Subject: Laser line projector for floor marking

Hello,

We fit out warehouses and goods yards. Painted lanes wear off within months and tape lifts under forklifts, so we want to offer a mains-powered lamp that throws a green laser line on the floor. We expect to sell about 2,000 a year to electrical installers. It is a mid-priced trade product.

From 5 m up, the line should be at least 10 m long and no more than 50 mm wide, and look even along its length. About 0.8 W of green light has proved enough on our floors. We need that in air up to 30 °C; it may dim in hotter weather, but must stay lit at 40 °C. Each end of the line must trim separately, and it must be possible to block the beam at the lamp.

It goes on our standard beam clamps, wall plates and ceiling plates, which all have two M8 bolts 64 mm apart. From a wall or a ceiling it must aim straight down and up to 60° outwards. With the bolts in, the line must still turn 10° either way to follow the lane. Aiming and trimming are done by hand from a ladder, without tools. Once set, a 10 N push anywhere on the head must not shift the aim.

To clear doors and forklift masts, it may stand no more than 210 mm off its mounting face at any aim, and be no more than 140 mm wide. Keep it under 1.2 kg without its cord.

It hangs outdoors or in unheated halls and gets hosed down, so IP65. It runs from 100 to 240 V AC on a switched lighting circuit, lights with that circuit, and should draw under 12 W. Exposed metal on the electrical enclosure must be earthed. It needs a laser classification to IEC 60825-1 before sale; please tell us early what class to expect and what that means for installers.

Regards,
Product manager, site safety equipment

---

**What the line asks of the light**

A 10 m line from 5 m up needs a fan of 90°. I take a standard 110° line lens: 2 × 5 m × tan 55° = 14.3 m, which leaves length to trim. A plain cylindrical lens is cheaper, but leaves the middle bright and the ends dim. A Powell lens has a shaped roof that spreads the light evenly, if a beam about 5.5 mm wide meets its ridge squarely. The optics therefore need focusing, turning and centring once, at assembly.

The source is a 1 W, 520 nm diode in a 9 mm can. It takes about 6 W, so some 5 W of heat must leave a sealed case, besides the losses of its supply.

**A sealed tube that is its own heat sink**

A fan would need openings or a sealed motor, so heat leaves by conduction. A folded sheet box has seams to seal at every corner. A die casting could carry every boss, but its tool is hard to repay at 2,000 a year. An extruded aluminium tube with two flat end plates needs only a cheap die and has two plain joints.

The tube is 98 mm across, 75 mm long and 2.5 mm thick in the wall. That takes a 60 × 56 mm driver board, and lets the mains converter and the cord gland share the rear plate. Inside, two solid ribs carry the heat and take the knob threads. They are milled back to ledges 49.5 mm from the rear, and a 10 mm aluminium mount sits on these.

The lamp draws about 9.4 W and sends out up to 1 W as light. The remaining 8.4 W, over about 0.07 m² of shell and bracket cheeks at 10 W/m²K, gives a 12 K rise. The cheeks run cooler than the shell, so I expect nearer 15 K there and about 25 K at the diode.

**Aiming from a wall or a ceiling**

The head tilts in a U bracket of 2 mm steel. One knob a side would be simplest. By hand, 0.3 N·m on an M4 knob gives about 190 N of clamp, as friction at the thread and under the knob acts like a lever of 1.6 mm. At a friction of 0.2 and a radius of 5 mm, two knobs hold 0.38 N·m, or 0.76 if both faces of each cheek grip. A 10 N push at the far corner of the head, 82 mm from the pivot, plus the head's weight asks for nearly 1.0 N·m.

So each side has two knobs: one at the pivot, and one 20.5 mm ahead in a half-circle slot. The front pair alone holds 2 × 190 × 0.2 × 20.5 mm = 1.56 N·m. The spacing also leaves 4.5 mm between the 16 mm knobs. The slot ends stop the head after about 181°.

The cheeks clamp straight onto flat rails on the tube, so they also work as fins. They are folded 0.3° open, which frees the head by 0.5 mm a side for fitting. Closing that gap takes little of the clamp: a strip about 65 mm wide, 2 mm thick and 98.5 mm long needs some 14 N.

The pivot stands 103.5 mm off the mounting face. With the head aimed straight away from that face, the gland ends 57 mm from it, which leaves the cord room to turn. Two 9 mm arc slots on a 64 mm circle take the M8 bolts and let the bracket turn 15° each way. The base also has two large openings, and each cheek four 4 mm holes.

Plain nuts on those bolts would take a spanner, so two moulded M8 hand nuts, 30 mm across and 18 mm high, come in the box. At only 0.5 N·m each clamps about 200 N, as friction at the larger thread and under the nut acts like a lever of 2.5 mm. The two hold 2 × 200 × 0.2 × 32 mm = 2.6 N·m. A 10 N push on the head asks for about 1.0. Nuts and knobs can work loose, so a steel rope, also in the box, ties the head to the building. Its hook takes a 7 mm hole in a tab on the rear plate.

**Setting the beam once**

Diode, collimator and line lens share one brass holder, so their alignment doesn't depend on the sheet parts. A threaded retainer presses the diode's flange onto its seat. The collimator sits in an M9 × 0.5 barrel with 0.5 mm of travel each way, and a spring takes up the thread's play. The line lens sits in a cell that three set screws can shift by 0.5 mm. Barrel and cell are cemented once the line is right. 
With a collimator of 8 mm focal length I'd expect a divergence of 8 mrad. From 5 m up, that gives a line 40 mm wide straight below the lamp, but 57 mm at the ends of a 10 m line, which are 7.1 m from the lamp. So the collimator has 10 mm: the divergence falls to 8 × 8/10 = 6.4 mrad, and the line to 32 mm and 57 × 8/10 = 46 mm. This makes the holder 22 mm long, and the driver board stands 8 mm behind the mount to clear it. The beam is also wider at the collimator, whose 5.5 mm aperture may cut off some light.

**Trimming the ends**

Two equal L-shaped shutters, one turned half round, slide on the front plate under thumb screws. Each moves 7 mm out and 8 mm in. Fully out, their legs stand 14 mm from the centre and clear the 26 mm beam slot. Slid in by 7 mm, they meet at the centre. If the guide slots ended there too, tolerances could leave a gap, so the last 1 mm lets the legs press together.

**Keeping water out**

Each plate closes on a 3 mm silicone gasket, squeezed to 2.1 mm by three rigid stops under the screws. All tapped holes in the tube are blind, and so are the thumb-screw nuts. The window is bonded behind its slot. Three bonded light pipes show supply, laser and fault.

**Power and earth**

A bought, potted converter gives 6 V. A linear driver holds 1.3 A through the 4.7 V diode. The 1.3 V left over costs 1.7 W, acceptable for so simple a circuit. A soft pad takes the transistor's heat to the mount. A thermistor 2.5 mm behind the diode's flange makes the driver lower the current when hot. Earth runs from the cord to the rear plate, the mount and the front plate. The two mount screws, with toothed washers under their heads, carry it on into the housing's bare threads.

**Processes at 2,000 a year**

- Bracket: laser cut flat, folded, powder coated. The tall cheeks need each corner bent in two hits to clear the punch.
- Housing: extruded, sawn, faced, milled, tapped and anodised, with threads and ledges masked. It needs one constant section.
- Plates and shutters: laser cut from 5052 sheet and anodised; holes for pressed parts are drilled.
- Mount: laser cut from plate, then bored and tapped.
- Holder, retainer, barrel and cell: turned from brass bar, with room for the tool to run out behind the holder's threads.
- Gaskets: die cut. Knobs: moulded over steel studs.

Diode, lenses, window, converter, gland and fasteners are bought.

**Order of assembly**

1. Fit diode, retainer, thermistor, spring and barrel to the holder.
2. Fit spacers, thermal pad and board to the mount, then the holder. With the diode lit at low current in a guarded jig, turn and lock the holder, focus the barrel, add and centre the cell, and cement both.
3. Screw the mount onto the ledges.
4. Equip the rear plate, connect it and close it on its gasket; then the front plate.
5. Set the head between the cheeks and screw in the knobs.
6. Test earth, insulation and light.

**Check against the brief**

- Line length: met, 14.3 m from 5 m. Width: to be tested, as the divergence is assumed. By sum it is 32 mm below the lamp and 46 mm at the ends of a 10 m line. That is straight down. Aimed 60° outwards it is missed: the beam travels 10 m and lands at a slant, so even the middle is 6.4 mrad × 10 m / cos 60° = 128 mm wide. 50 mm there would take a much longer collimator; the buyer must say whether the limit holds at such aims. Evenness: to be tested.
- 0.8 W up to 30 °C: to be tested. I expect dimming to start at 33 to 35 °C, with 0.7 to 0.8 W left at 40 °C. The smooth shell is the limit. The collimator's aperture may take some light off these figures.
- Trimming: met, as each end has its own shutter, which slides from clear of the slot to the centre. Blocking: to be tested. The legs press together before their slots stop them, but a rough cut edge may still leave a hairline.
- Bolts 64 mm apart: met. Turning: met on a ceiling, 15° each way. Missed on a wall at steep aims: there the bracket turns about a level axis, which leaves the line's direction unchanged at straight down and gives 10° only from about 35° outwards. On walls an angle plate must hold the bracket level, as on a ceiling; its reach and mass have to be worked out.
- Aim: met on a level ceiling or a plumb wall. On a ceiling, straight down lies only 0.7° from the stop. Tilted more than about 55° back towards the mounting face, the fan strikes the cheeks; neither required mounting uses that range.
- Adjustment without tools: met for tilting and trimming, and with the hand nuts for turning the bracket on its bolts.
- Rope: to be tested in a fall, as it holds the lamp by the rear plate and its three M3 screws.
- 10 N push: to be tested, as the friction is assumed. By sum the knobs hold 1.56 against 1.0 N·m, and the hand nuts 2.6 against about 1.0.
- Height: met, 184 mm at the worst tilt. Width: met, 123 mm over the knobs.
- Mass: not shown yet. By sum it is about 1.09 kg without cord, of 1.2 kg allowed. The lamp as drawn is about 0.99 kg, and I allow 0.06 kg for the rope with its hook and 0.04 kg for the hand nuts with their washers. These have to be chosen and weighed, and the angle plate for walls has only 0.11 kg left.
- IP65: to be tested. The 2 mm plates bow between their three screws, so the gasket's squeeze falls from 30% to about a fifth there.
- Supply: met, as the converter is rated for 100 to 240 V. The lamp itself has no switch, so it lights with its circuit while the key switch is left on. Power: 6 V × 1.3 A at about 83% efficiency is 9.4 W; to be tested.
- Earthing: provided, and tested on every lamp.
- Cost: not costed. Parts, tooling and assembly must be priced at 2,000 a year, and the buyer asked for a target price.
- Laser class: open, and the main risk. At 100 mm the fan is about 192 mm long, so a 7 mm pupil takes 7/192 of 1 W, or 36 mW. Expect Class 3B. The lamp must hang out of reach on a lockable circuit, and be off while the shutters are set. The head has no key switch or interlock of its own, so a bought IP65 switch box for floor level comes with the lamp. It has a key switch in the lamp's supply, interlock terminals in series with it, and its own laser-on light, as the one on the head is too far off to warn there. Its key comes out only when off and goes up the ladder with the installer. Whether the class allows these parts away from the head must be settled before sale.

The model that follows doesn't have the angle plate yet, which holds up only the lamp's use on walls. The switch box, hand nuts and rope are packed beside the lamp and aren't drawn. We can't release the lamp without them.

design.py (build123d, millimetres) builds the pieces and their assembly, and ends with product, the parts list, where each made piece names the folder of its shop programs. Its other words: bodies: what moves as one, the first standing still; joins: how the copies of a body hold; joints: a tree, each at 0 in the pose drawn; after: joints that move first; holds_by: the pair that keeps a setting, or hand, or load; stops: copies that meet at the end of a range; springs: their two ends; cables: drawn only; order: each copy with the way it comes from, and how far; show: about six seconds of the product at work; comes_out: pulls right out; yearly: how many are made in a year; spec: the ratings, loads, sizes and flows of such a product.

FILE: design.py
"""Green laser line projector for floor marking, on a tilting U bracket."""
from math import cos, radians, sin, sqrt, tan

from build123d import *


# Bracket
SHEET, BEND_R = 2, 3  # the corner is rounder, as each tall cheek is folded in two steps
SPLAY = 0.3  # degrees that each cheek stands open until its knobs draw it onto the rail, 0.5 at the pivot
BASE_L, CHEEK_H, CHEEK_R = 84, 136, 10
FRONT_LEAN, REAR_LEAN = 15, 5
PIVOT_X, PIVOT_Z = 20.5, 103.5
ARC_R, ARC_W = 20.5, 4.5  # slot for an M4 stud
CHEEK_HOLE, CHEEK_HOLES_X, CHEEK_HOLES_Z = 4, 22, (15.5, 51)
OPENING, OPENING_X = (32, 22), 22  # in the base
BOLT_SLOT, BOLT_PITCH, SWIVEL = 9, 64, 15  # arc slots for two M8 fixing bolts, to turn the line along the lane
TILT = 18

# Head: z runs forward from the housing's rear end, y is up
TUBE_D, TUBE_L, WALL = 98, 75, 2.5
RAIL_SPAN, RAIL_W, RAIL_FOOT, RAIL_H = 103, 8, 11, 3  # the cheeks are clamped straight onto the rails, and so serve as cooling fins
EAR_SPAN = 102  # plates and gaskets clear the cheeks
PIVOT_AT = 16.5
PORT_R, PORT_START = 44, 30
PORT_BOSS, PORT_TAP, STOP_D = 11, 8.5, 6  # ribs with blind holes for the plate screws, and the ring that each plate seats on
RIB_X, RIB_W, RIB_FILLET = 35, 12, 1.5  # ribs behind the rails
LEDGE_Z, LEDGE_X, LEDGE_TAP, KNOB_TAP = 49.5, 39, 8.5, 9.5
CAP_D, PLATE, CLEAR_M3, CLEAR_M4 = 100, 2, 3.4, 4.5
ROPE_EYE, ROPE_TAB, ROPE_Y = 7, 16, 56  # tab on the rear plate, for the hook of a steel rope to the building
GASKET, GASKET_GAP = 3, 2.1  # 20 Shore A: free, and at the stops; midway between them the plate bows and squeezes it by a fifth
GASKET_BORE, GASKET_LUG = 89, 13
BEAM_Y, BEAM_SLOT = 4, (26, 6.5)  # passes a fan of 110 degrees
PIPE_D, PIPE_HEAD, PIPE_L, PIPE_Y, PIPE_PITCH = 3, 4.5, 35, -24, 16  # fault, laser and supply lamps
SHUTTER, SHUTTER_L, BAR_W, LEG_W, LEG_OVER = 1.2, 44, 7, 15, 5
THUMB_X, THUMB_Y, THUMB_D, THUMB_H, THUMB_NECK = 10, 12.5, 8, 4.5, (6, 1)
KNOB_D, KNOB_H, KNOB_BAND, KNOB_DRAFT, FLUTES, DISH_D, DISH_H = 16, 8, 2.5, 2, 24, 11, 0.6
STUD_L, STUD_SUNK = 12, 3
WASHER = 0.8

# Inside the head
WINDOW, TAPE = (36, 14, 2), 0.5
CLINCH_HOLE = 4.25  # seat of an M3 self-clinching nut
MOUNT_D, MOUNT_W, MOUNT_T, MOUNT_NOTCH = 92, 38, 10, 16
HOLDER_D, HOLDER_L, COLLAR_D, COLLAR_Z, SPIGOT_D, SPIGOT_Z = 16, 22, 18, 16, 12, 17
DIODE_D, FLANGE, CAN_D, CAN_L, PIN_CIRCLE, PIN_L = 9, 1.5, 6.7, 3.5, 2.54, 9  # 9 mm TO-5 laser can
RETAINER_D, RETAINER_L, RETAINER_NOSE, RETAINER_BORE, KEY_D, KEY_R, KEY_DEPTH = 12, 5.5, 1.5, 4.5, 1.5, 4, 3
BARREL_D, BARREL_L, FINE, FOCUS = 9, 6, 0.5, 0.5  # M9 x 0.5 collimator thread, and its travel each way
LENS_D, LENS_T, LENS_Z, APERTURE, NOTCH = 6.35, 3, 2, 5.5, (1.5, 1)
CAN_BORE, SPRING_Z, SPRING_D, SPRING_WIRE, SPRING_FREE = 7, 11, 8.2, 0.5, 9
# Powell lens, index 1.78: its hyperbolic roof spreads the beam's wide axis, which fills the aperture, evenly along the floor over 110 degrees
LINE_LENS_D, LINE_LENS_L, ROOF, RIDGE_R = 9, 7, 57.5, 0.8  # slope of the asymptotes and radius at the ridge
CELL_D, CELL_LIP, CELL_BORE, RIDGE_GAP = 18, 0.8, 7.5, 0.5
CENTRING, CELL_SCREWS = 0.5, (90, 210, 330)  # three set screws shift the cell this far each way, to centre the ridge on the beam
REAR_TAP, FRONT_TAP = 5, 8  # thread lengths in the holder
SLIP, BOND, EDGE = 0.04, 0.05, 0.3
BOARD, BOARD_Y, POST_X, POST_Y, SPACER, LEAD_HOLE = (60, 56, 1.6), -5, 25, 8, 8, 14
PLUG_AT, LASER_PLUG_AT, PLUG_PITCH = (24, -18), (11, -3), 2.5  # pin 1 of the JST XH sockets on the board's back
PAD, PAD_AT = (16, 7, 9), (-13, 15.5)  # gap pad, free: it leads the transistor's heat from the copper at its tab to the mount
NTC_D, NTC_PITCH, NTC_LEADS = 1.3, 0.6, 5  # the bead lies in a key hole of the retainer, 2.5 behind the diode's flange
BOND_AT, FRONT_EARTH = (34.5, -13), (0, 26)  # earth screw on the mount's back, earth stud on the front plate
STUD_SEAT, STUD_SEAT_H = 7.4, 1.1  # blind seat of an M4 concealed-head clinch stud
SUPPLY, SUPPLY_Y, SUPPLY_HOLES, SUPPLY_EAR, TERMINAL_X = (52, 30, 24), 12, 63, 2.5, 18
GLAND_AT, EARTH_AT = (-20, -24), (20, -24)
GLAND_D, GLAND_HOLE, GLAND_FLATS, GLAND_L, GLAND_NUT = 16, 16.3, 19, 25, 3.5  # M16 x 1.5, clamps 4.5 to 10
SEAL, SEAL_GAP = 1.5, 1.2  # the gland's washer, free and squeezed
CORD_D = 6.5  # H05BN4-F 3G0.75, rated 90 C; delivered 6.2 to 8.1 across
LUG, LUG_L, TOOTHED, NUT_H = 0.8, 12.5, 0.5, 3.2

BRACKET_W = RAIL_SPAN + 2 * SHEET
FOOT = SHEET + BEND_R
SLIDE = SHUTTER_L / 2 - LEG_W  # outward; slid inward as far, the legs meet and stop the beam
SLIDE_IN = SLIDE + 1  # the slots run on inward, so that the legs can press together
KNOB_ZS = (PIVOT_AT, PIVOT_AT + ARC_R)
PORTS = [(PORT_R * cos(radians(a)), PORT_R * sin(radians(a))) for a in range(PORT_START, 360, 120)]
THUMBS = [(x, BEAM_Y + y) for y in (THUMB_Y, -THUMB_Y) for x in (THUMB_X, -THUMB_X)]
PIPES = [(k * PIPE_PITCH, PIPE_Y) for k in (-1, 0, 1)]
LEDGES = [(LEDGE_X, 0), (-LEDGE_X, 0)]
POSTS = [(x, BEAM_Y + y) for x in (POST_X, -POST_X) for y in (POST_Y, -POST_Y)]
STUDS = [(x, SUPPLY_Y) for x in (SUPPLY_HOLES / 2, -SUPPLY_HOLES / 2)]
PINS = [(-PIN_CIRCLE / 2, 0), (0, PIN_CIRCLE / 2), (PIN_CIRCLE / 2, 0)]
FRONT_Z = TUBE_L + GASKET_GAP
FACE_Z = FRONT_Z + PLATE
BACK_Z = -GASKET_GAP - PLATE
BOARD_Z = LEDGE_Z - SPACER - BOARD[2]
SEAT_Z = RETAINER_L + FLANGE
MOUNT_TOP = LEDGE_Z + MOUNT_T
HOLDER_Z = MOUNT_TOP - COLLAR_Z
BARREL_Z = HOLDER_L - BARREL_L - FOCUS
SKIRT = HOLDER_L - SPIGOT_Z
SOCKET_D = SPIGOT_D + 2 * CENTRING
SOCKET = SKIRT + RIDGE_GAP
CELL_L = SOCKET + LINE_LENS_L + CELL_LIP
UP, DOWN = (Align.CENTER, Align.CENTER, Align.MIN), (Align.CENTER, Align.CENTER, Align.MAX)


def cheek():
    """One cheek above its bend; y is the height over the floor."""
    front, rear = ((CHEEK_H - FOOT) * tan(radians(a)) for a in (FRONT_LEAN, REAR_LEAN))
    with BuildSketch() as s:
        Polygon((-BASE_L / 2, FOOT), (BASE_L / 2, FOOT), (BASE_L / 2 - rear, CHEEK_H), (front - BASE_L / 2, CHEEK_H), align=None)
        fillet(s.vertices().group_by(Axis.Y)[-1], CHEEK_R)
    return s.sketch


def cheek_holes():
    with BuildSketch() as s:
        SlotArc(CenterArc((PIVOT_X, PIVOT_Z), ARC_R, 90, 180, mode=Mode.PRIVATE), ARC_W)
        with Locations((PIVOT_X, PIVOT_Z)):
            Circle(ARC_W / 2)
        with Locations([(x, z) for x in (-CHEEK_HOLES_X, CHEEK_HOLES_X) for z in CHEEK_HOLES_Z]):
            Circle(CHEEK_HOLE / 2)
    return s.sketch


def base_holes():
    with BuildSketch() as s:
        with GridLocations(2 * OPENING_X, 0, 2, 1):
            SlotOverall(*OPENING, rotation=90)
        for middle in (90, 270):
            SlotArc(CenterArc((0, 0), BOLT_PITCH / 2, middle - SWIVEL, 2 * SWIVEL, mode=Mode.PRIVATE), BOLT_SLOT)
    return s.sketch


def make_bracket():
    with BuildPart() as p:
        with BuildSketch(Plane.YZ):
            with Locations((0, 2 * FOOT)):
                RectangleRounded(BRACKET_W, 4 * FOOT, FOOT)
                RectangleRounded(BRACKET_W - 2 * SHEET, 4 * FOOT - 2 * SHEET, BEND_R, mode=Mode.SUBTRACT)
            split(bisect_by=Plane.XZ.offset(-FOOT), keep=Keep.TOP)
        extrude(amount=BASE_L / 2, both=True)
        extrude(base_holes(), SHEET, mode=Mode.SUBTRACT)
        with BuildSketch(Plane.XZ.offset(BRACKET_W / 2 - SHEET), Plane.XZ.offset(-BRACKET_W / 2)):
            add(cheek())
            add(cheek_holes(), mode=Mode.SUBTRACT)
        extrude(amount=SHEET)
    return p.part


def railed_disc(d, span):
    """A circle with a flat rail on each side."""
    with BuildSketch() as s:
        Circle(d / 2)
        with PolarLocations(span / 2, 2):
            Polygon((0, -RAIL_W / 2), (0, RAIL_W / 2), (-RAIL_H, RAIL_FOOT / 2), (-RAIL_H, -RAIL_FOOT / 2), align=None)
        fillet([v for v in s.vertices() if 1 < abs(v.Y) < RAIL_FOOT], 0.6)
    return s.sketch


def housing_section():
    with BuildSketch() as room:
        Circle(TUBE_D / 2 - WALL)
        with PolarLocations(RIB_X + RIB_W, 2):
            Rectangle(2 * RIB_W, RIB_W, mode=Mode.SUBTRACT)
        with PolarLocations(PORT_R + PORT_BOSS / 2, 3, PORT_START):
            SlotCenterToCenter(PORT_BOSS, PORT_BOSS, mode=Mode.SUBTRACT)
        fillet([v for v in room.vertices() if abs(v.X) > RIB_X - 1 and abs(v.Y) < RIB_W or Vector(v).length > PORT_R + 2], RIB_FILLET)
    return railed_disc(TUBE_D, RAIL_SPAN) - room.sketch


def make_housing():
    with BuildPart() as p:
        extrude(housing_section(), TUBE_L)
        with BuildSketch(Plane.XY.offset(LEDGE_Z)):  # the ribs are cut back to ledges, which aim the laser and take its heat
            Circle(TUBE_D / 2 - WALL)
            Rectangle(TUBE_D, 2 * RIB_W, mode=Mode.INTERSECT)
        extrude(amount=TUBE_L, mode=Mode.SUBTRACT)
        with Locations(Plane.XY.offset(TUBE_L), Plane(origin=(0, 0, 0), x_dir=(-1, 0, 0), z_dir=(0, 0, -1))), Locations(PORTS):
            tapped(3, 2.5, PORT_TAP)
        with Locations(Plane.XY.offset(LEDGE_Z)), Locations(LEDGES):
            tapped(4, 3.3, LEDGE_TAP)
        with Locations([Plane((s * RAIL_SPAN / 2, 0, z), z_dir=(s, 0, 0)) for s in (1, -1) for z in KNOB_ZS]):
            tapped(4, 3.3, KNOB_TAP)
    return p.part


def tapped(d, core, depth):
    """A blind tapped hole, drilled deeper than its thread."""
    Cylinder(d / 2, depth, align=DOWN, mode=Mode.SUBTRACT)
    Cylinder(core / 2, drill_depth(d, core, depth), align=DOWN, mode=Mode.SUBTRACT)


def drill_depth(d, core, depth):
    return depth + 1.6 * (d - core)


def cap():
    """The outline and screw holes that both plates share."""
    with BuildSketch() as s:
        add(railed_disc(CAP_D, EAR_SPAN))
        with Locations(PORTS):
            Circle(CLEAR_M3 / 2, mode=Mode.SUBTRACT)
    return s.sketch


def make_front_plate():
    with BuildPart() as p:
        with BuildSketch():
            add(cap())
            with Locations((0, BEAM_Y)):
                RectangleRounded(*BEAM_SLOT, 0.5, mode=Mode.SUBTRACT)
        extrude(amount=PLATE)
        with Locations(THUMBS):
            Hole(CLINCH_HOLE / 2)
        with Locations(PIPES):
            Hole((PIPE_D + 2 * BOND) / 2)
        with Locations(FRONT_EARTH):
            Cylinder(STUD_SEAT / 2, STUD_SEAT_H, align=UP, mode=Mode.SUBTRACT)
    return p.part


def make_rear_plate():
    with BuildPart() as p:
        with BuildSketch():
            add(cap())
            with Locations((0, ROPE_Y)):
                Circle(ROPE_TAB / 2)
                Rectangle(ROPE_TAB, ROPE_TAB, align=(Align.CENTER, Align.MAX))
                Circle(ROPE_EYE / 2, mode=Mode.SUBTRACT)
        extrude(amount=PLATE)
        with Locations(GLAND_AT):
            Hole(GLAND_HOLE / 2)
        with Locations(STUDS):
            Hole(1.5)
        with Locations(EARTH_AT):
            Hole(2)
    return p.part


def make_gasket():
    with BuildPart() as p:
        with BuildSketch() as s:
            add(railed_disc(CAP_D + 0.2, EAR_SPAN))
            Circle(GASKET_BORE / 2, mode=Mode.SUBTRACT)
            with Locations(PORTS):
                Circle(GASKET_LUG / 2)
            fillet([v for v in s.vertices() if abs(Vector(v).length - GASKET_BORE / 2) < 0.01 and abs(v.Y) > 1], 2)
            with Locations(PORTS):
                Circle(STOP_D / 2, mode=Mode.SUBTRACT)
        extrude(amount=GASKET)
    return p.part


def make_shutter():
    end, top, low = SHUTTER_L / 2, THUMB_Y + BAR_W / 2, THUMB_Y - BAR_W / 2
    with BuildPart() as p:
        with BuildSketch() as s:
            Polygon((-end, -LEG_OVER), (LEG_W - end, -LEG_OVER), (LEG_W - end, low), (end, low), (end, top), (-end, top), align=None)
            fillet(s.vertices(), 0.6)
            with Locations([(x + (SLIDE - SLIDE_IN) / 2, THUMB_Y) for x in (THUMB_X, -THUMB_X)]):  # guide slots
                SlotOverall(SLIDE + SLIDE_IN + 3, 3.3, mode=Mode.SUBTRACT)
        extrude(amount=SHUTTER)
    return p.part


def make_knob():
    with BuildPart() as p:
        Cone(KNOB_D / 2, KNOB_D / 2 - KNOB_H * tan(radians(KNOB_DRAFT)), KNOB_H, align=UP)
        chamfer(p.edges().filter_by(GeomType.CIRCLE).sort_by(Axis.Z)[-1], 0.8)
        with Locations((0, 0, KNOB_BAND)), PolarLocations(KNOB_D / 2 + 0.1, FLUTES, 180 / FLUTES):
            Cone(0.6, 0.6 + KNOB_H * tan(radians(KNOB_DRAFT + 1)), KNOB_H, align=UP, mode=Mode.SUBTRACT)
        with Locations((0, 0, KNOB_H)):
            Cone(DISH_D / 2 - DISH_H, DISH_D / 2, DISH_H, align=DOWN, mode=Mode.SUBTRACT)
        with Locations((0, 0, STUD_SUNK)):
            add(make_knob_stud(), mode=Mode.SUBTRACT)
    return p.part


def make_mount():
    with BuildPart() as p:
        with BuildSketch():
            Circle(MOUNT_D / 2)
            Rectangle(MOUNT_D, MOUNT_W, mode=Mode.INTERSECT)
            with Locations(PORTS):
                Circle(MOUNT_NOTCH / 2, mode=Mode.SUBTRACT)
        extrude(amount=MOUNT_T)
        with Locations((0, BEAM_Y)):
            Hole(HOLDER_D / 2)
        chamfer(p.edges().filter_by(GeomType.CIRCLE).sort_by(Axis.Z)[-1], EDGE)
        with Locations(LEDGES):
            Hole(CLEAR_M4 / 2)
        with Locations(POSTS):
            Hole(1.5)
        with Locations(BOND_AT):
            Hole(2)
        with Locations(Plane((0, BEAM_Y, MOUNT_T / 2), z_dir=(0, 1, 0))):
            Cylinder(2, MOUNT_W, align=UP, mode=Mode.SUBTRACT)
    return p.part


def turned(*steps):
    """Round steps along z, each (diameter, from, to)."""
    with BuildPart() as p:
        for d, z0, z1 in steps:
            with Locations((0, 0, z0)):
                Cylinder(d / 2, z1 - z0, align=UP)
    return p.part


def rims(part, *diameters):
    """The round edges of these diameters on a part's two ends."""
    levels = part.edges().filter_by(GeomType.CIRCLE).group_by(Axis.Z)
    return [e for e in levels[0] + levels[-1] if any(abs(2 * e.radius - d) < 0.1 for d in diameters)]


def make_holder():
    with BuildPart() as p:
        add(turned((HOLDER_D - SLIP, 0, COLLAR_Z), (COLLAR_D, COLLAR_Z, SPIGOT_Z), (SPIGOT_D - SLIP, SPIGOT_Z, HOLDER_L)))
        chamfer(rims(p, HOLDER_D, SPIGOT_D), EDGE)
        add(turned((RETAINER_D, 0, REAR_TAP), (RETAINER_D - FINE, 0, REAR_TAP + 1), (DIODE_D + SLIP, 0, SEAT_Z), (CAN_BORE, 0, HOLDER_L),
                   (BARREL_D - FINE, SPRING_Z, HOLDER_L), (BARREL_D, HOLDER_L - FRONT_TAP, HOLDER_L)), mode=Mode.SUBTRACT)
    return p.part


def make_retainer():
    with BuildPart() as p:
        add(turned((RETAINER_D, 0, RETAINER_L - RETAINER_NOSE), (DIODE_D, 0, RETAINER_L)))
        chamfer(p.edges().filter_by(GeomType.CIRCLE).group_by(SortBy.RADIUS)[-1].sort_by(Axis.Z)[-1], FINE)
        Hole(RETAINER_BORE / 2)
        with PolarLocations(KEY_R, 2):
            Cylinder(KEY_D / 2, KEY_DEPTH, align=UP, mode=Mode.SUBTRACT)
    return p.part


def make_barrel():
    with BuildPart() as p:
        Cylinder(BARREL_D / 2, BARREL_L, align=UP)
        chamfer(p.edges().sort_by(Axis.Z)[-1], EDGE)
        add(turned((APERTURE, 0, LENS_Z), (LENS_D + BOND, LENS_Z, BARREL_L)), mode=Mode.SUBTRACT)
        with Locations((0, 0, BARREL_L)):
            Box(BARREL_D + 1, *NOTCH, align=DOWN, mode=Mode.SUBTRACT)
    return p.part


def make_cell():
    with BuildPart() as p:
        Cylinder(CELL_D / 2, CELL_L, align=UP)
        add(turned((SOCKET_D, 0, SOCKET), (LINE_LENS_D + BOND, 0, CELL_L - CELL_LIP), (CELL_BORE, 0, CELL_L)), mode=Mode.SUBTRACT)
        chamfer(p.faces().sort_by(Axis.Z)[0].edges(), EDGE)
        with Locations([Rot(0, 0, a) * Plane.YZ.location * Pos(0, SKIRT / 2) for a in CELL_SCREWS]):
            Cylinder(1.25, CELL_D, align=UP, mode=Mode.SUBTRACT)
    return p.part


def ring(outer, bore, length):
    with BuildPart() as p:
        Cylinder(outer / 2, length, align=UP)
        Hole(bore / 2)
    return p.part


def make_spring():
    return ring(SPRING_D, SPRING_D - 2 * SPRING_WIRE, BARREL_Z - SPRING_Z)


def make_tape():
    with BuildPart() as p:
        with BuildSketch():
            RectangleRounded(*WINDOW[:2], 1)
            RectangleRounded(BEAM_SLOT[0] + 1, BEAM_SLOT[1] + 0.5, 1, mode=Mode.SUBTRACT)
        extrude(amount=TAPE)
    return p.part


def make_board():
    with BuildPart() as p:
        with BuildSketch(), Locations((0, BOARD_Y)):
            RectangleRounded(*BOARD[:2], 3)
        extrude(amount=BOARD[2])
        with Locations(POSTS):
            Hole(1.6)
        with Locations((0, BEAM_Y)):
            Hole(LEAD_HOLE / 2)
    return p.part


# Bought parts
def hexagon(flats, z0, z1):
    with BuildPart() as p:
        with BuildSketch(Plane.XY.offset(z0)):
            RegularPolygon(flats / 2, 6, major_radius=False)
        extrude(amount=z1 - z0)
    return p.part


def make_knob_stud():
    return hexagon(7, 0, 2.8) + turned((4, -STUD_L, 0))


def nut(d, flats, height):
    return hexagon(flats, 0, height) - turned((d, 0, height))


def screw(d, length, head_d, head_h):
    return turned((d, -length, 0), (head_d, 0, head_h))


def cap_screw(d, length, head_d, key):
    return screw(d, length, head_d, d) - hexagon(key, d / 2, d)


def make_thumb_screw():
    with BuildPart() as p:
        add(turned((3, -6, 0), (THUMB_NECK[0], 0, THUMB_NECK[1]), (THUMB_D, THUMB_NECK[1], THUMB_H)))
        chamfer(p.edges().sort_by(Axis.Z)[-1], 0.5)
        with PolarLocations(THUMB_D / 2 + 0.15, 16):
            Cylinder(0.5, THUMB_H - 1.2, align=UP, mode=Mode.SUBTRACT)
    return p.part


def make_blind_nut():
    return turned((CLINCH_HOLE, 0, 1.4), (6.35, -1.5, 0), (3.84, -8.2, 0)) - turned((3, -3.9, 1.4))


def disc(d, thickness):
    with BuildPart() as p:
        Cylinder(d / 2, thickness, align=UP)
        chamfer(rims(p, d), 0.2)
    return p.part

def make_diode():
    with BuildPart() as p:
        add(disc(DIODE_D, FLANGE))
        Cylinder(CAN_D / 2, FLANGE + CAN_L, align=UP)
        with Locations(PINS):
            Cylinder(0.3, PIN_L, align=DOWN)
    return p.part


def make_line_lens():
    slope = tan(radians(ROOF))
    a = RIDGE_R * slope ** 2
    weight = 1 + LINE_LENS_L / a
    half = a / slope * sqrt(weight ** 2 - 1)
    with BuildPart() as p:
        with BuildSketch(Plane.XZ):
            with BuildLine():
                roof = Bezier((-half, LINE_LENS_L), (0, a / weight - a), (half, LINE_LENS_L), weights=[1, weight, 1])
                Line(roof @ 1, roof @ 0)
            make_face()
        extrude(amount=LINE_LENS_D, both=True)
        add(disc(LINE_LENS_D, LINE_LENS_L), mode=Mode.INTERSECT)
    return p.part


def make_thermistor():
    with BuildPart() as p:
        Cylinder(NTC_D / 2, KEY_DEPTH, align=UP)
        with GridLocations(0, NTC_PITCH, 1, 2):
            Cylinder(0.15, NTC_LEADS, align=DOWN)
    return p.part


def make_spacer():
    return hexagon(5.5, 0, SPACER) + turned((3, SPACER, SPACER + 6)) - turned((3, 0, SPACER - 1.5))


def make_supply():
    with BuildPart() as p:
        Box(*SUPPLY, align=UP)
        fillet(p.edges().filter_by(Axis.Z), 2)
        with BuildSketch():
            SlotCenterToCenter(SUPPLY_HOLES, 8)
            with GridLocations(SUPPLY_HOLES, 0, 2, 1):
                Circle(CLEAR_M3 / 2, mode=Mode.SUBTRACT)
        extrude(amount=SUPPLY_EAR)
        with Locations((0, 0, SUPPLY[2])), GridLocations(2 * TERMINAL_X, 0, 2, 1):
            Box(11, 8, 9, align=UP)
    return p.part


def make_gland():
    return turned((GLAND_D, -8, 7), (21.2, 5.5, 20), (18, 20, GLAND_L)) + hexagon(GLAND_FLATS, 0, 3.5) - turned((CORD_D, -8, GLAND_L))

def make_lug():
    with BuildPart() as p:
        with BuildSketch():
            Circle(4)
            Rectangle(3.4, 8, align=(Align.CENTER, Align.MAX))
            Circle(2.15, mode=Mode.SUBTRACT)
        extrude(amount=LUG)
        with Locations((0, -LUG_L)):
            Box(3.4, 5, 3, align=(Align.CENTER, Align.MIN, Align.MIN))
    return p.part


HEAD = Pos(PIVOT_X, 0, PIVOT_Z) * Rot(0, TILT, 0) * Plane((0, 0, 0), x_dir=(0, -1, 0), z_dir=(-1, 0, 0)).location * Pos(0, 0, -PIVOT_AT)
FLIP = Rot(0, 180, 0)


def at(xy, z):
    """A place on the head."""
    return HEAD * Pos(*xy, z)


def point(xy, z):
    return list(at(xy, z).position)


def way(x, y, z):
    return list(at((x, y), z).position - HEAD.position)


AXIS, BEAM = (0, 0), (0, BEAM_Y)
KNOBS = [at((s * BRACKET_W / 2, 0), z) * Rot(0, s * 90, 0) for s in (1, -1) for z in KNOB_ZS]
SEATS = [at(xy, FACE_Z) for xy in PORTS] + [at(xy, BACK_Z) * FLIP for xy in PORTS]
REAR_STUD, FRONT_STUD, BOND_SEAT = at(EARTH_AT, -GASKET_GAP), at(FRONT_EARTH, FRONT_Z) * FLIP, at(BOND_AT, LEDGE_Z) * FLIP
LINK_SEAT = REAR_STUD * Pos(0, 0, TOOTHED + LUG + NUT_H)  # the cord's earth lies under a nut of its own
LUGS = [seat * Pos(0, 0, z) * Rot(0, 0, turn) for seat, z, turn in (
    (REAR_STUD, TOOTHED, -90), (LINK_SEAT, TOOTHED, 135), (BOND_SEAT, TOOTHED, 0), (BOND_SEAT, TOOTHED + LUG, 40), (FRONT_STUD, TOOTHED, 90))]

if __name__ == "__main__":
    gasket, shutter, knob, stud, thumb, lug = make_gasket(), make_shutter(), make_knob(), make_knob_stud(), make_thumb_screw(), make_lug()
    sunk = (GASKET - GASKET_GAP) / 2
    assembly = Compound(children=[
        Location() * make_bracket(),  # Bracket-1
        HEAD * make_housing(),  # Housing-1
        at(AXIS, FRONT_Z) * make_front_plate(),  # Front plate-1
        at(AXIS, BACK_Z) * make_rear_plate(),  # Rear plate-1
        *[at(AXIS, z - sunk) * gasket for z in (TUBE_L, -GASKET_GAP)],  # Gasket
        *[at(xy, z) * ring(STOP_D, 3.2, GASKET_GAP) for z in (TUBE_L, -GASKET_GAP) for xy in PORTS],  # Gasket stop
        *[s * ring(9, 3.2, WASHER) for s in SEATS],  # Nylon washer
        *[s * Pos(0, 0, WASHER) * ring(9, 3.2, WASHER) for s in SEATS],  # Plate washer
        *[s * Pos(0, 0, 2 * WASHER) * cap_screw(3, 12, 5.5, 2.5) for s in SEATS],  # Plate screw
        *[at(BEAM, FACE_Z) * Rot(0, 0, a) * shutter for a in (0, 180)],  # Shutter
        *[at(xy, FACE_Z + SHUTTER) * thumb for xy in THUMBS],  # Thumb screw
        *[at(xy, FRONT_Z) * make_blind_nut() for xy in THUMBS],  # Blind nut
        *[at(xy, FACE_Z) * screw(PIPE_D, PIPE_L, PIPE_HEAD, 1) for xy in PIPES],  # Light pipe
        *[k * knob for k in KNOBS],  # Knob
        *[k * Pos(0, 0, STUD_SUNK) * stud for k in KNOBS],  # Knob stud
        at(BEAM, FRONT_Z - TAPE) * make_tape(),  # Window tape-1
        at(BEAM, FRONT_Z - TAPE) * Box(*WINDOW, align=DOWN),  # Window-1
        at(AXIS, LEDGE_Z) * make_mount(),  # Mount-1
        *[at(xy, MOUNT_TOP + TOOTHED) * cap_screw(4, 16, 7, 3) for xy in LEDGES],  # Mount screw
        at(BEAM, HOLDER_Z) * make_holder(),  # Diode holder-1
        at(BEAM, LEDGE_Z + MOUNT_T / 2) * Rot(-90, 0, 0) * Pos(0, 0, (HOLDER_D - SLIP) / 2 + 6) * turned((4, -6, 0)),  # Holder set screw-1
        at(BEAM, HOLDER_Z) * make_retainer(),  # Retainer-1
        at(BEAM, HOLDER_Z + RETAINER_L) * make_diode(),  # Laser diode-1
        at(BEAM, HOLDER_Z + SPRING_Z) * make_spring(),  # Focus spring-1
        at(BEAM, HOLDER_Z + BARREL_Z) * make_barrel(),  # Lens barrel-1
        at(BEAM, HOLDER_Z + BARREL_Z + LENS_Z) * disc(LENS_D, LENS_T),  # Collimating lens-1
        at(BEAM, HOLDER_Z + SPIGOT_Z) * make_cell(),  # Lens cell-1
        *[at(BEAM, HOLDER_Z + SPIGOT_Z + SKIRT / 2) * Rot(0, 0, a) * Rot(0, 90, 0) * Pos(0, 0, (SPIGOT_D - SLIP) / 2 + 3) * turned((2.5, -3, 0)) for a in CELL_SCREWS],  # Cell set screw
        at(BEAM, HOLDER_Z + HOLDER_L + RIDGE_GAP) * make_line_lens(),  # Line lens-1
        at((KEY_R, BEAM_Y), HOLDER_Z) * make_thermistor(),  # Thermistor-1
        at(AXIS, BOARD_Z) * make_board(),  # Driver board-1
        at(PAD_AT, LEDGE_Z - SPACER / 2) * Box(*PAD),  # Thermal pad-1
        *[at(xy, LEDGE_Z - SPACER) * make_spacer() for xy in POSTS],  # Spacer
        *[at(xy, BOARD_Z) * FLIP * screw(3, 5, 5.6, 2.4) for xy in POSTS],  # Board screw
        at((0, SUPPLY_Y), -GASKET_GAP) * make_supply(),  # Power supply-1
        *[at(xy, BACK_Z) * turned((3, 0, 10)) for xy in STUDS],  # Supply stud
        *[at(xy, SUPPLY_EAR - GASKET_GAP) * nut(3, 5.5, 4) for xy in STUDS],  # Supply nut
        at(GLAND_AT, BACK_Z - (SEAL + SEAL_GAP) / 2) * ring(GLAND_D + 4, GLAND_D, SEAL),  # Gland seal-1
        at(GLAND_AT, BACK_Z - SEAL_GAP) * FLIP * make_gland(),  # Cable gland-1
        at(GLAND_AT, -GASKET_GAP) * nut(GLAND_D, GLAND_FLATS, GLAND_NUT),  # Gland nut-1
        REAR_STUD * Pos(0, 0, -PLATE) * turned((4, 0, 12)),  # Earth stud-1
        FRONT_STUD * turned((STUD_SEAT, -1, 0), (4, 0, 6)),  # Front earth stud-1
        *[s * ring(8, 4.3, TOOTHED) for s in (REAR_STUD, LINK_SEAT, FRONT_STUD, BOND_SEAT, *(at(xy, MOUNT_TOP) for xy in LEDGES))],  # Toothed washer
        *[s * lug for s in LUGS],  # Earth lug
        *[s * Pos(0, 0, TOOTHED + LUG) * nut(4, 7, NUT_H) for s in (REAR_STUD, LINK_SEAT, FRONT_STUD)],  # Earth nut
        BOND_SEAT * Pos(0, 0, TOOTHED + 2 * LUG) * screw(4, 8, 8, 3.1),  # Earth screw-1
    ])


def copies(name, count, first=1):
    return [f"{name}-{k}" for k in range(first, first + count)]


def thread(male, d, z0, z1, pitch=FINE):
    return {"male": male, "d": d, "pitch": pitch, "from": [0, 0, z0], "to": [0, 0, z1]}


def put(names, direction, travel):
    return {"put": [names] if isinstance(names, str) else names, "from": direction, "travel": travel}


FORE, AFT, ABOVE, NEAR, FAR = way(0, 0, 1), way(0, 0, -1), way(0, 1, 0), [0, -1, 0], [0, 1, 0]
SIDES = [NEAR, NEAR, FAR, FAR]
BLACK, ANODISED = "#1d1e21 paint", "black anodised"
STAINLESS = {"material": "stainless steel 304", "finish": "stainless steel"}
GLASS = {"material": "glass", "finish": "clear"}
PIECES = {
    # Coats are masked where earth or heat crosses: ledges, threads and earth studs; drawn all black
    "Bracket": {"folder": "bracket", "material": "steel DC01", "finish": BLACK},
    "Housing": {"folder": "housing", "material": "aluminium 6063-T6", "finish": ANODISED},
    "Front plate": {"folder": "front_plate", "material": "aluminium 5052-H32", "finish": ANODISED},
    "Rear plate": {"folder": "rear_plate", "material": "aluminium 5052-H32", "finish": ANODISED},
    "Shutter": {"folder": "shutter", "material": "aluminium 5052-H32", "finish": ANODISED},
    "Gasket": {"folder": "gasket", "material": "silicone", "finish": "black plastic"},  # glossy black silicone
    "Knob": {"folder": "knob", "material": "PA6-GF30", "finish": "black plastic"},
    "Mount": {"folder": "mount", "material": "aluminium 6061-T6", "finish": "aluminium"},
    "Diode holder": {"folder": "holder", "material": "brass C360", "finish": "brass",
                     "threads": [thread(False, RETAINER_D, 0, REAR_TAP), thread(False, BARREL_D, HOLDER_L - FRONT_TAP, HOLDER_L)]},
    "Retainer": {"folder": "retainer", "material": "brass C360", "finish": "brass", "threads": [thread(True, RETAINER_D, 0, RETAINER_L - RETAINER_NOSE)]},
    "Lens barrel": {"folder": "barrel", "material": "brass C360", "finish": "brass", "threads": [thread(True, BARREL_D, 0, BARREL_L)]},
    "Lens cell": {"folder": "cell", "material": "brass C360", "finish": "brass"},
    "Focus spring": {"folder": "spring", "material": "stainless steel 304", "finish": "stainless steel"},
    "Window tape": {"folder": "tape", "material": "foam", "finish": "black rubber"},  # double-sided acrylic foam tape
    "Driver board": {"folder": "board", "material": "FR4", "finish": "green plastic"},
    # Full output to 35 C of air; then the driver folds back and holds the diode's case near 60 C: 0.8 W of light at 40 C, 0.3 W at 50 C
    "Laser diode": {"bought": "laser diode 520 nm 1 W, 9 mm can, 4.7 V 6 W, case to 65 C", "material": "copper", "finish": "brass", "grams": 1},
    "Collimating lens": {"bought": "aspheric lens 6.35 mm, f 10", **GLASS},
    "Line lens": {"bought": "coated Powell line lens 9 mm, 110 degrees from a 5.5 mm beam", **GLASS},
    "Window": {"bought": "coated glass window 36 x 14 x 2", **GLASS},
    "Light pipe": {"bought": "panel light pipe 3 x 35", "material": "PC", "finish": "clear"},
    "Thermistor": {"bought": "NTC thermistor 10k B3435 1%, 1.3 mm bead", "finish": "black plastic", "grams": 0.02},
    "Thermal pad": {"bought": "insulating thermal gap pad 16 x 7 x 9, 4 W/mK, 30 Shore 00, adhesive on one face", "material": "silicone", "finish": "grey plastic"},
    "Power supply": {"bought": "potted power supply 100-240 V AC to 6 V 12 W with fuse and screw terminals", "finish": "black plastic", "grams": 70},
    "Thumb screw": {"bought": "knurled thumb screw M3x6", "material": "stainless steel 304", "finish": "blackened steel", "threads": [thread(True, 3, 0, -6)]},
    "Blind nut": {"bought": "blind self-clinching nut M3", **STAINLESS, "threads": [thread(False, 3, 1.4, -3.9)]},
    "Nylon washer": {"bought": "large nylon washer 3.2 x 9 x 0.8", "material": "PA6", "finish": "black plastic"},
    "Plate washer": {"bought": "large washer ISO 7093 3.2 x 9 x 0.8", **STAINLESS},
    "Gasket stop": {"bought": "spacer ring 3.2 x 6 x 2.1", "material": "aluminium 6061-T6", "finish": "aluminium"},  # the gasket's holes grip them while the plate goes on
    # Plate, board and set screws, gland nut and retainer go in with thread locker; diode, holder, ledges and stops with heat paste; neither is drawn
    "Plate screw": {"bought": "ISO4762 M3x12", **STAINLESS},
    "Knob stud": {"bought": "ISO4017 M4x12", **STAINLESS},
    "Mount screw": {"bought": "ISO4762 M4x16"},
    "Holder set screw": {"bought": "ISO4026 M4x6"},
    "Cell set screw": {"bought": "ISO4026 M2.5x3"},
    "Spacer": {"bought": "hexagon spacer M3x8, male and female", "material": "brass C360", "finish": "nickel",
               "threads": [thread(True, 3, SPACER, SPACER + 6), thread(False, 3, 0, SPACER - 1.5)]},
    "Board screw": {"bought": "ISO7045 M3x5"},
    "Supply stud": {"bought": "STUD M3x10", **STAINLESS},
    "Supply nut": {"bought": "ISO10511 M3"},
    "Gland seal": {"bought": "EPDM gland washer 16 x 20 x 1.5", "material": "rubber EPDM", "finish": "black rubber"},
    "Cable gland": {"bought": "GLAND M16", "finish": "nickel"},
    # The nut's teeth cut through the anodising, lock the gland and earth it; they aren't drawn
    "Gland nut": {"bought": "toothed earthing locknut M16x1.5", "material": "brass C360", "finish": "nickel", "threads": [thread(False, GLAND_D, 0, GLAND_NUT, 1.5)]},
    "Earth stud": {"bought": "STUD M4x12", **STAINLESS},
    "Front earth stud": {"bought": "concealed-head self-clinching stud M4x6", **STAINLESS, "threads": [thread(True, 4, 6, 0, 0.7)]},
    "Toothed washer": {"bought": "toothed lock washer DIN 6797 4.3", **STAINLESS},
    "Earth lug": {"bought": "crimp ring terminal M4", "material": "copper", "finish": "tin"},
    "Earth nut": {"bought": "ISO4032 M4"},
    "Earth screw": {"bought": "ISO7045 M4x8"},
}
KNOB_JOINTS, THUMB_JOINTS = [f"knob {k}" for k in range(1, 5)], [f"thumb screw {k}" for k in range(1, 5)]
APART = ("Bracket", "Shutter", "Thumb screw", "Knob", "Knob stud")
COUNTS = {"Gasket": 2, "Gasket stop": 6, "Nylon washer": 6, "Plate washer": 6, "Plate screw": 6, "Blind nut": 4, "Light pipe": 3, "Cell set screw": 3,
          "Mount screw": 2, "Spacer": 4, "Board screw": 4, "Supply stud": 2, "Supply nut": 2, "Toothed washer": 6, "Earth lug": 5, "Earth nut": 3}
CLINCHED = {"Front plate-1": copies("Blind nut", 4) + ["Front earth stud-1"], "Rear plate-1": copies("Supply stud", 2) + ["Earth stud-1"]}
TIE = [(97 + 10 * cos(radians(a)), -67 + a / 120, 10 + 9 * sin(radians(a))) for a in range(0, 541, 45)]
SWING = 90.7  # to each end of the arc slot
HANK = [(52, -28, 3), (71, -40, 3), (90, -51, 3), (95, -68, 6), (98, -92, 5), (103, -110, 3), (113, -106, 8), (117, -88, 17), (115, -72, 18), (106, -58, 11),
        (96, -26, 6), (86, -22, 11), (87, -44, 15), (93, -64, 15), (101, -88, 13), (111, -98, 8), (108, -92, 16), (102, -82, 21), (98, -70, 20), (97, -55, 13),
        (90, -56, 9), (101, -64, 8), (111, -84, 4), (121, -100, 3), (141, -108, 3)]
CORD_END, TERMINAL_Z = 10, SUPPLY[2] + 4 - GASKET_GAP
LUG_ENDS = [(HEAD.inverse() * s * Pos(0, -LUG_L, 1.5)).position for s in LUGS]
LEADS = {"red": (PINS[2], RETAINER_L - PIN_L), "black": (PINS[0], RETAINER_L - PIN_L),
         "white": ((KEY_R, -NTC_PITCH / 2), -NTC_LEADS), "yellow": ((KEY_R, NTC_PITCH / 2), -NTC_LEADS)}


def wire(colour, *places, d=1.8):
    return {"d": d, "finish": f"{colour} plastic", "through": [["head", point((x, y), z)] for x, y, z in places]}


def slack(r, z, rise):
    """A turn of spare wire behind the board: with it the rear plate comes 70 off the tube, and is unwired there."""
    return [(17 + r * cos(radians(a)), -20 + r * sin(radians(a)), z + rise * a / 360) for a in range(45, 361, 45)]


product = {
    "name": "Green laser line projector",
    "yearly": 2000,
    "pieces": PIECES,
    "bodies": {
        "frame": ["Bracket-1"],
        "head": [c for name in PIECES if name not in APART for c in copies(name, COUNTS.get(name, 1))],
        "upper shutter": ["Shutter-1"],
        "lower shutter": ["Shutter-2"],
        **{name: [f"Knob-{k}", f"Knob stud-{k}"] for k, name in enumerate(KNOB_JOINTS, 1)},
        **{name: [f"Thumb screw-{k}"] for k, name in enumerate(THUMB_JOINTS, 1)},
    },
    "joins": [
        *[[f"Knob-{k}", f"Knob stud-{k}", "overmould"] for k in range(1, 5)],
        # Self-clinched: the sheet flows into an undercut and round the teeth. A wicking adhesive then seals and locks the joint
        *[[c, plate, how] for plate, parts in CLINCHED.items() for c in parts for how in ("press", "glue")],
        *[[c, "Front plate-1", "glue"] for c in copies("Light pipe", 3)],
        ["Window tape-1", "Front plate-1", "glue"], ["Window-1", "Window tape-1", "glue"],  # the tape seals by its bond, unsqueezed
        ["Collimating lens-1", "Lens barrel-1", "glue"], ["Line lens-1", "Lens cell-1", "glue"], ["Thermistor-1", "Retainer-1", "glue"],
        ["Lens barrel-1", "Diode holder-1", "glue"], ["Lens cell-1", "Diode holder-1", "glue"],  # cemented once the line is set
        ["Thermal pad-1", "Mount-1", "glue"],  # by its adhesive face; the board then squeezes it by a ninth
    ],
    "joints": [
        {"name": "tilt", "type": "hinge", "on": "frame", "moves": "head", "at": [PIVOT_X, 0, PIVOT_Z], "axis": FAR, "range": [-SWING - TILT, SWING - TILT],
         "after": dict.fromkeys(KNOB_JOINTS, 180), "holds_by": ["Knob-2", "Bracket-1"]},
        *[{"name": name, "type": "screw", "on": "head", "moves": name, "at": list(k.position), "axis": side,
           "pitch": 0.7, "range": [0, 9 * 360], "comes_out": True} for name, k, side in zip(KNOB_JOINTS, KNOBS, SIDES)],
        *[{"name": name, "type": "screw", "on": "head", "moves": name, "at": point(xy, FACE_Z), "axis": FORE,
           "pitch": FINE, "range": [0, 9 * 360], "comes_out": True} for name, xy in zip(THUMB_JOINTS, THUMBS)],
        {"name": "upper shutter", "type": "slide", "on": "head", "moves": "upper shutter", "at": point(THUMBS[0], FACE_Z), "axis": FAR, "range": [-SLIDE_IN, SLIDE],
         "after": dict.fromkeys(THUMB_JOINTS[:2], 180), "holds_by": ["Thumb screw-1", "Shutter-1"]},
        {"name": "lower shutter", "type": "slide", "on": "head", "moves": "lower shutter", "at": point(THUMBS[2], FACE_Z), "axis": NEAR, "range": [-SLIDE_IN, SLIDE],
         "after": dict.fromkeys(THUMB_JOINTS[2:], 180), "holds_by": ["Thumb screw-3", "Shutter-2"]},
    ],
    "stops": [
        *[{"joint": "tilt", "at": end - TILT, "between": ["Knob stud-2", "Bracket-1"]} for end in (-SWING, SWING)],
        *[{"joint": "upper shutter", "at": end, "between": ["Shutter-1", "Thumb screw-1"]} for end in (-SLIDE_IN, SLIDE)],
        *[{"joint": "lower shutter", "at": end, "between": ["Shutter-2", "Thumb screw-3"]} for end in (-SLIDE_IN, SLIDE)],
    ],
    "springs": [{"copy": "Focus spring-1", "from": ["head", point(BEAM, HOLDER_Z + SPRING_Z)], "to": ["head", point(BEAM, HOLDER_Z + BARREL_Z)]}],
    "cables": [
        {"d": CORD_D, "finish": "black rubber", "through": [["head", point(GLAND_AT, CORD_END), AFT], ["head", point(GLAND_AT, BACK_Z - SEAL_GAP - GLAND_L), AFT],
                                                       ["frame", [66, 30, 42]], ["frame", [58, 22, 14]], ["frame", [46, -6, 5]], *[["frame", [x, y, max(z, CORD_D / 2)]] for x, y, z in HANK]]},
        {"d": 1.2, "finish": "black plastic", "through": [["frame", list(p)] for p in TIE]},
        *[wire(colour, (*GLAND_AT, CORD_END), (x, -14, TERMINAL_Z - 4), (x, SUPPLY_Y - 4, TERMINAL_Z))
          for colour, x in (("brown", -TERMINAL_X - 2.5), ("blue", -TERMINAL_X + 2.5))],
        # Earth runs from the cord to the rear plate, the mount and the front plate; its wires are green and yellow
        wire("green", (*GLAND_AT, CORD_END), (-14, -30, 22), (-2, -28, 16), LUG_ENDS[0]),  # left long, so that it is the last core to pull free
        wire("green", LUG_ENDS[1], *slack(14, 9, 10), (34, -13, 26), (36, -20, 33), (34, -29, 41), LUG_ENDS[2]),
        wire("green", LUG_ENDS[3], (23, -22, 54), (25, -17, 64), (24, 24, 64), (10, 38, 54), (-14, 36, 50), (-26, 26, 66), LUG_ENDS[4]),  # long enough to lay the front plate aside
        *[wire(colour, (TERMINAL_X + 2.5 - 5 * k, SUPPLY_Y - 4, TERMINAL_Z), (TERMINAL_X + 2.5 - 5 * k, 2, TERMINAL_Z), *slack(12 - 2 * k, 22, 5),
               *((PLUG_AT[0], PLUG_AT[1] + k * PLUG_PITCH, z) for z in (BOARD_Z - 10, BOARD_Z))) for k, colour in enumerate(("red", "black"))],
        # Diode and thermistor hang on one sleeved four-core lead with a plug, so the holder may stand at any angle to the board
        *[wire(colour, (x, BEAM_Y + y, HOLDER_Z + z), (x, BEAM_Y + y, BOARD_Z - 8), (7, LASER_PLUG_AT[1] + k * PLUG_PITCH, BOARD_Z - 14),
               *((LASER_PLUG_AT[0], LASER_PLUG_AT[1] + k * PLUG_PITCH, z) for z in (BOARD_Z - 10, BOARD_Z)), d=1) for k, (colour, ((x, y), z)) in enumerate(LEADS.items())],
    ],
    "order": [
        {"group": "barrel", "steps": [{"put": ["Lens barrel-1"]}, put("Collimating lens-1", FORE, 10)]},

        {"group": "cell", "steps": [{"put": ["Lens cell-1"]}, put("Line lens-1", AFT, 15)]},  # flat face first, against the lip
        {"group": "module", "steps": [
            {"put": ["Diode holder-1"]}, put("Laser diode-1", AFT, 15), put("Retainer-1", AFT, 15), put("Thermistor-1", AFT, 10),
            put("Focus spring-1", FORE, 15), put("@barrel", FORE, 10)]},
        {"group": "engine", "steps": [
            {"put": ["Mount-1"]}, put(copies("Spacer", 4), AFT, 10), *[put(c, AFT, 10) for c in ("Toothed washer-4", "Earth lug-3", "Earth lug-4", "Earth screw-1")],
            put("Thermal pad-1", AFT, 10), put("Driver board-1", AFT, 10), put(copies("Board screw", 4), AFT, 15), put("@module", FORE, 25),
            # Set once, lit at low current in a guarded jig: the holder is turned until the beam's wide axis lies along the mount, and locked.
            put("Holder set screw-1", ABOVE, 10),
            # The cell is turned until the line is level, shifted until its halves match, tipped until it is straight, and cemented to the collar.
            put("@cell", FORE, 10), *[put(f"Cell set screw-{k}", way(cos(radians(a)), sin(radians(a)), 0), 6) for k, a in enumerate(CELL_SCREWS, 1)]]},
        {"group": "back", "steps": [
            {"put": ["Rear plate-1"]}, put(copies("Supply stud", 2) + ["Earth stud-1"], AFT, 12), put("Gland seal-1", AFT, 5), put("Cable gland-1", AFT, 12),
            put("Gland nut-1", FORE, 10), *[put(f"{name}-{k}", FORE, 12) for k in (1, 2) for name in ("Toothed washer", "Earth lug", "Earth nut")],
            put("Power supply-1", FORE, 12), put(copies("Supply nut", 2), FORE, 35)]},
        {"group": "front", "steps": [
            {"put": ["Front plate-1"]}, put(CLINCHED["Front plate-1"], AFT, 5),
            put("Toothed washer-3", AFT, 10), put("Earth lug-5", AFT, 10), put("Earth nut-3", AFT, 10), put("Window tape-1", AFT, 12), put("Window-1", AFT, 12),
            put(copies("Light pipe", 3), FORE, 37), put(copies("Shutter", 2), FORE, 5), put(copies("Thumb screw", 4), FORE, 10)]},

        {"group": "lamp", "steps": [
            {"put": ["Housing-1"]}, put("@engine", FORE, 45), put(copies("Toothed washer", 2, 5), FORE, 25), put(copies("Mount screw", 2), FORE, 35),
            put("Gasket-2", AFT, 10), put(copies("Gasket stop", 3, 4), AFT, 5), put("@back", AFT, 40), put(copies("Nylon washer", 3, 4), AFT, 5),
            put(copies("Plate washer", 3, 4), AFT, 5), put(copies("Plate screw", 3, 4), AFT, 15),
            put("Gasket-1", FORE, 10), put(copies("Gasket stop", 3), FORE, 5), put("@front", FORE, 40), put(copies("Nylon washer", 3), FORE, 5),
            put(copies("Plate washer", 3), FORE, 5), put(copies("Plate screw", 3), FORE, 15)]},
        # Each knob is moulded over its stud, not pushed on
        *[{"group": name, "steps": [{"put": [f"Knob stud-{n}"]}, put(f"Knob-{n}", side, 15)]} for n, (name, side) in enumerate(zip(KNOB_JOINTS, SIDES), 1)],
        {"put": ["Bracket-1"]},
        put("@lamp", [0, 0, 1], 100),
        *[put(f"@{name}", side, 15) for name, side in zip(KNOB_JOINTS, SIDES)],
    ],
    "show": [
        {"light": True, "seconds": 0.5},
        {"move": dict.fromkeys(KNOB_JOINTS + THUMB_JOINTS, 180), "seconds": 0.7},
        {"move": {"tilt": 50}, "seconds": 1},
        {"move": {"tilt": -50}, "seconds": 1.5},
        {"move": {"upper shutter": SLIDE, "lower shutter": SLIDE}, "seconds": 0.8},
        {"move": {"upper shutter": -SLIDE / 2, "lower shutter": -SLIDE / 2}, "seconds": 0.8},
        {"move": dict.fromkeys(KNOB_JOINTS + THUMB_JOINTS, 0), "seconds": 0.7},
    ],
    # The earthed head screens the bracket from all live parts, so the bracket needs no earth of its own.
    "spec": {"volts": 230, "watts": 10, "ip": 65, "size": [None, None, 170], "grams": 985,
             "mates": [["Bracket-1", f"holes {BOLT_PITCH}"]]},
}
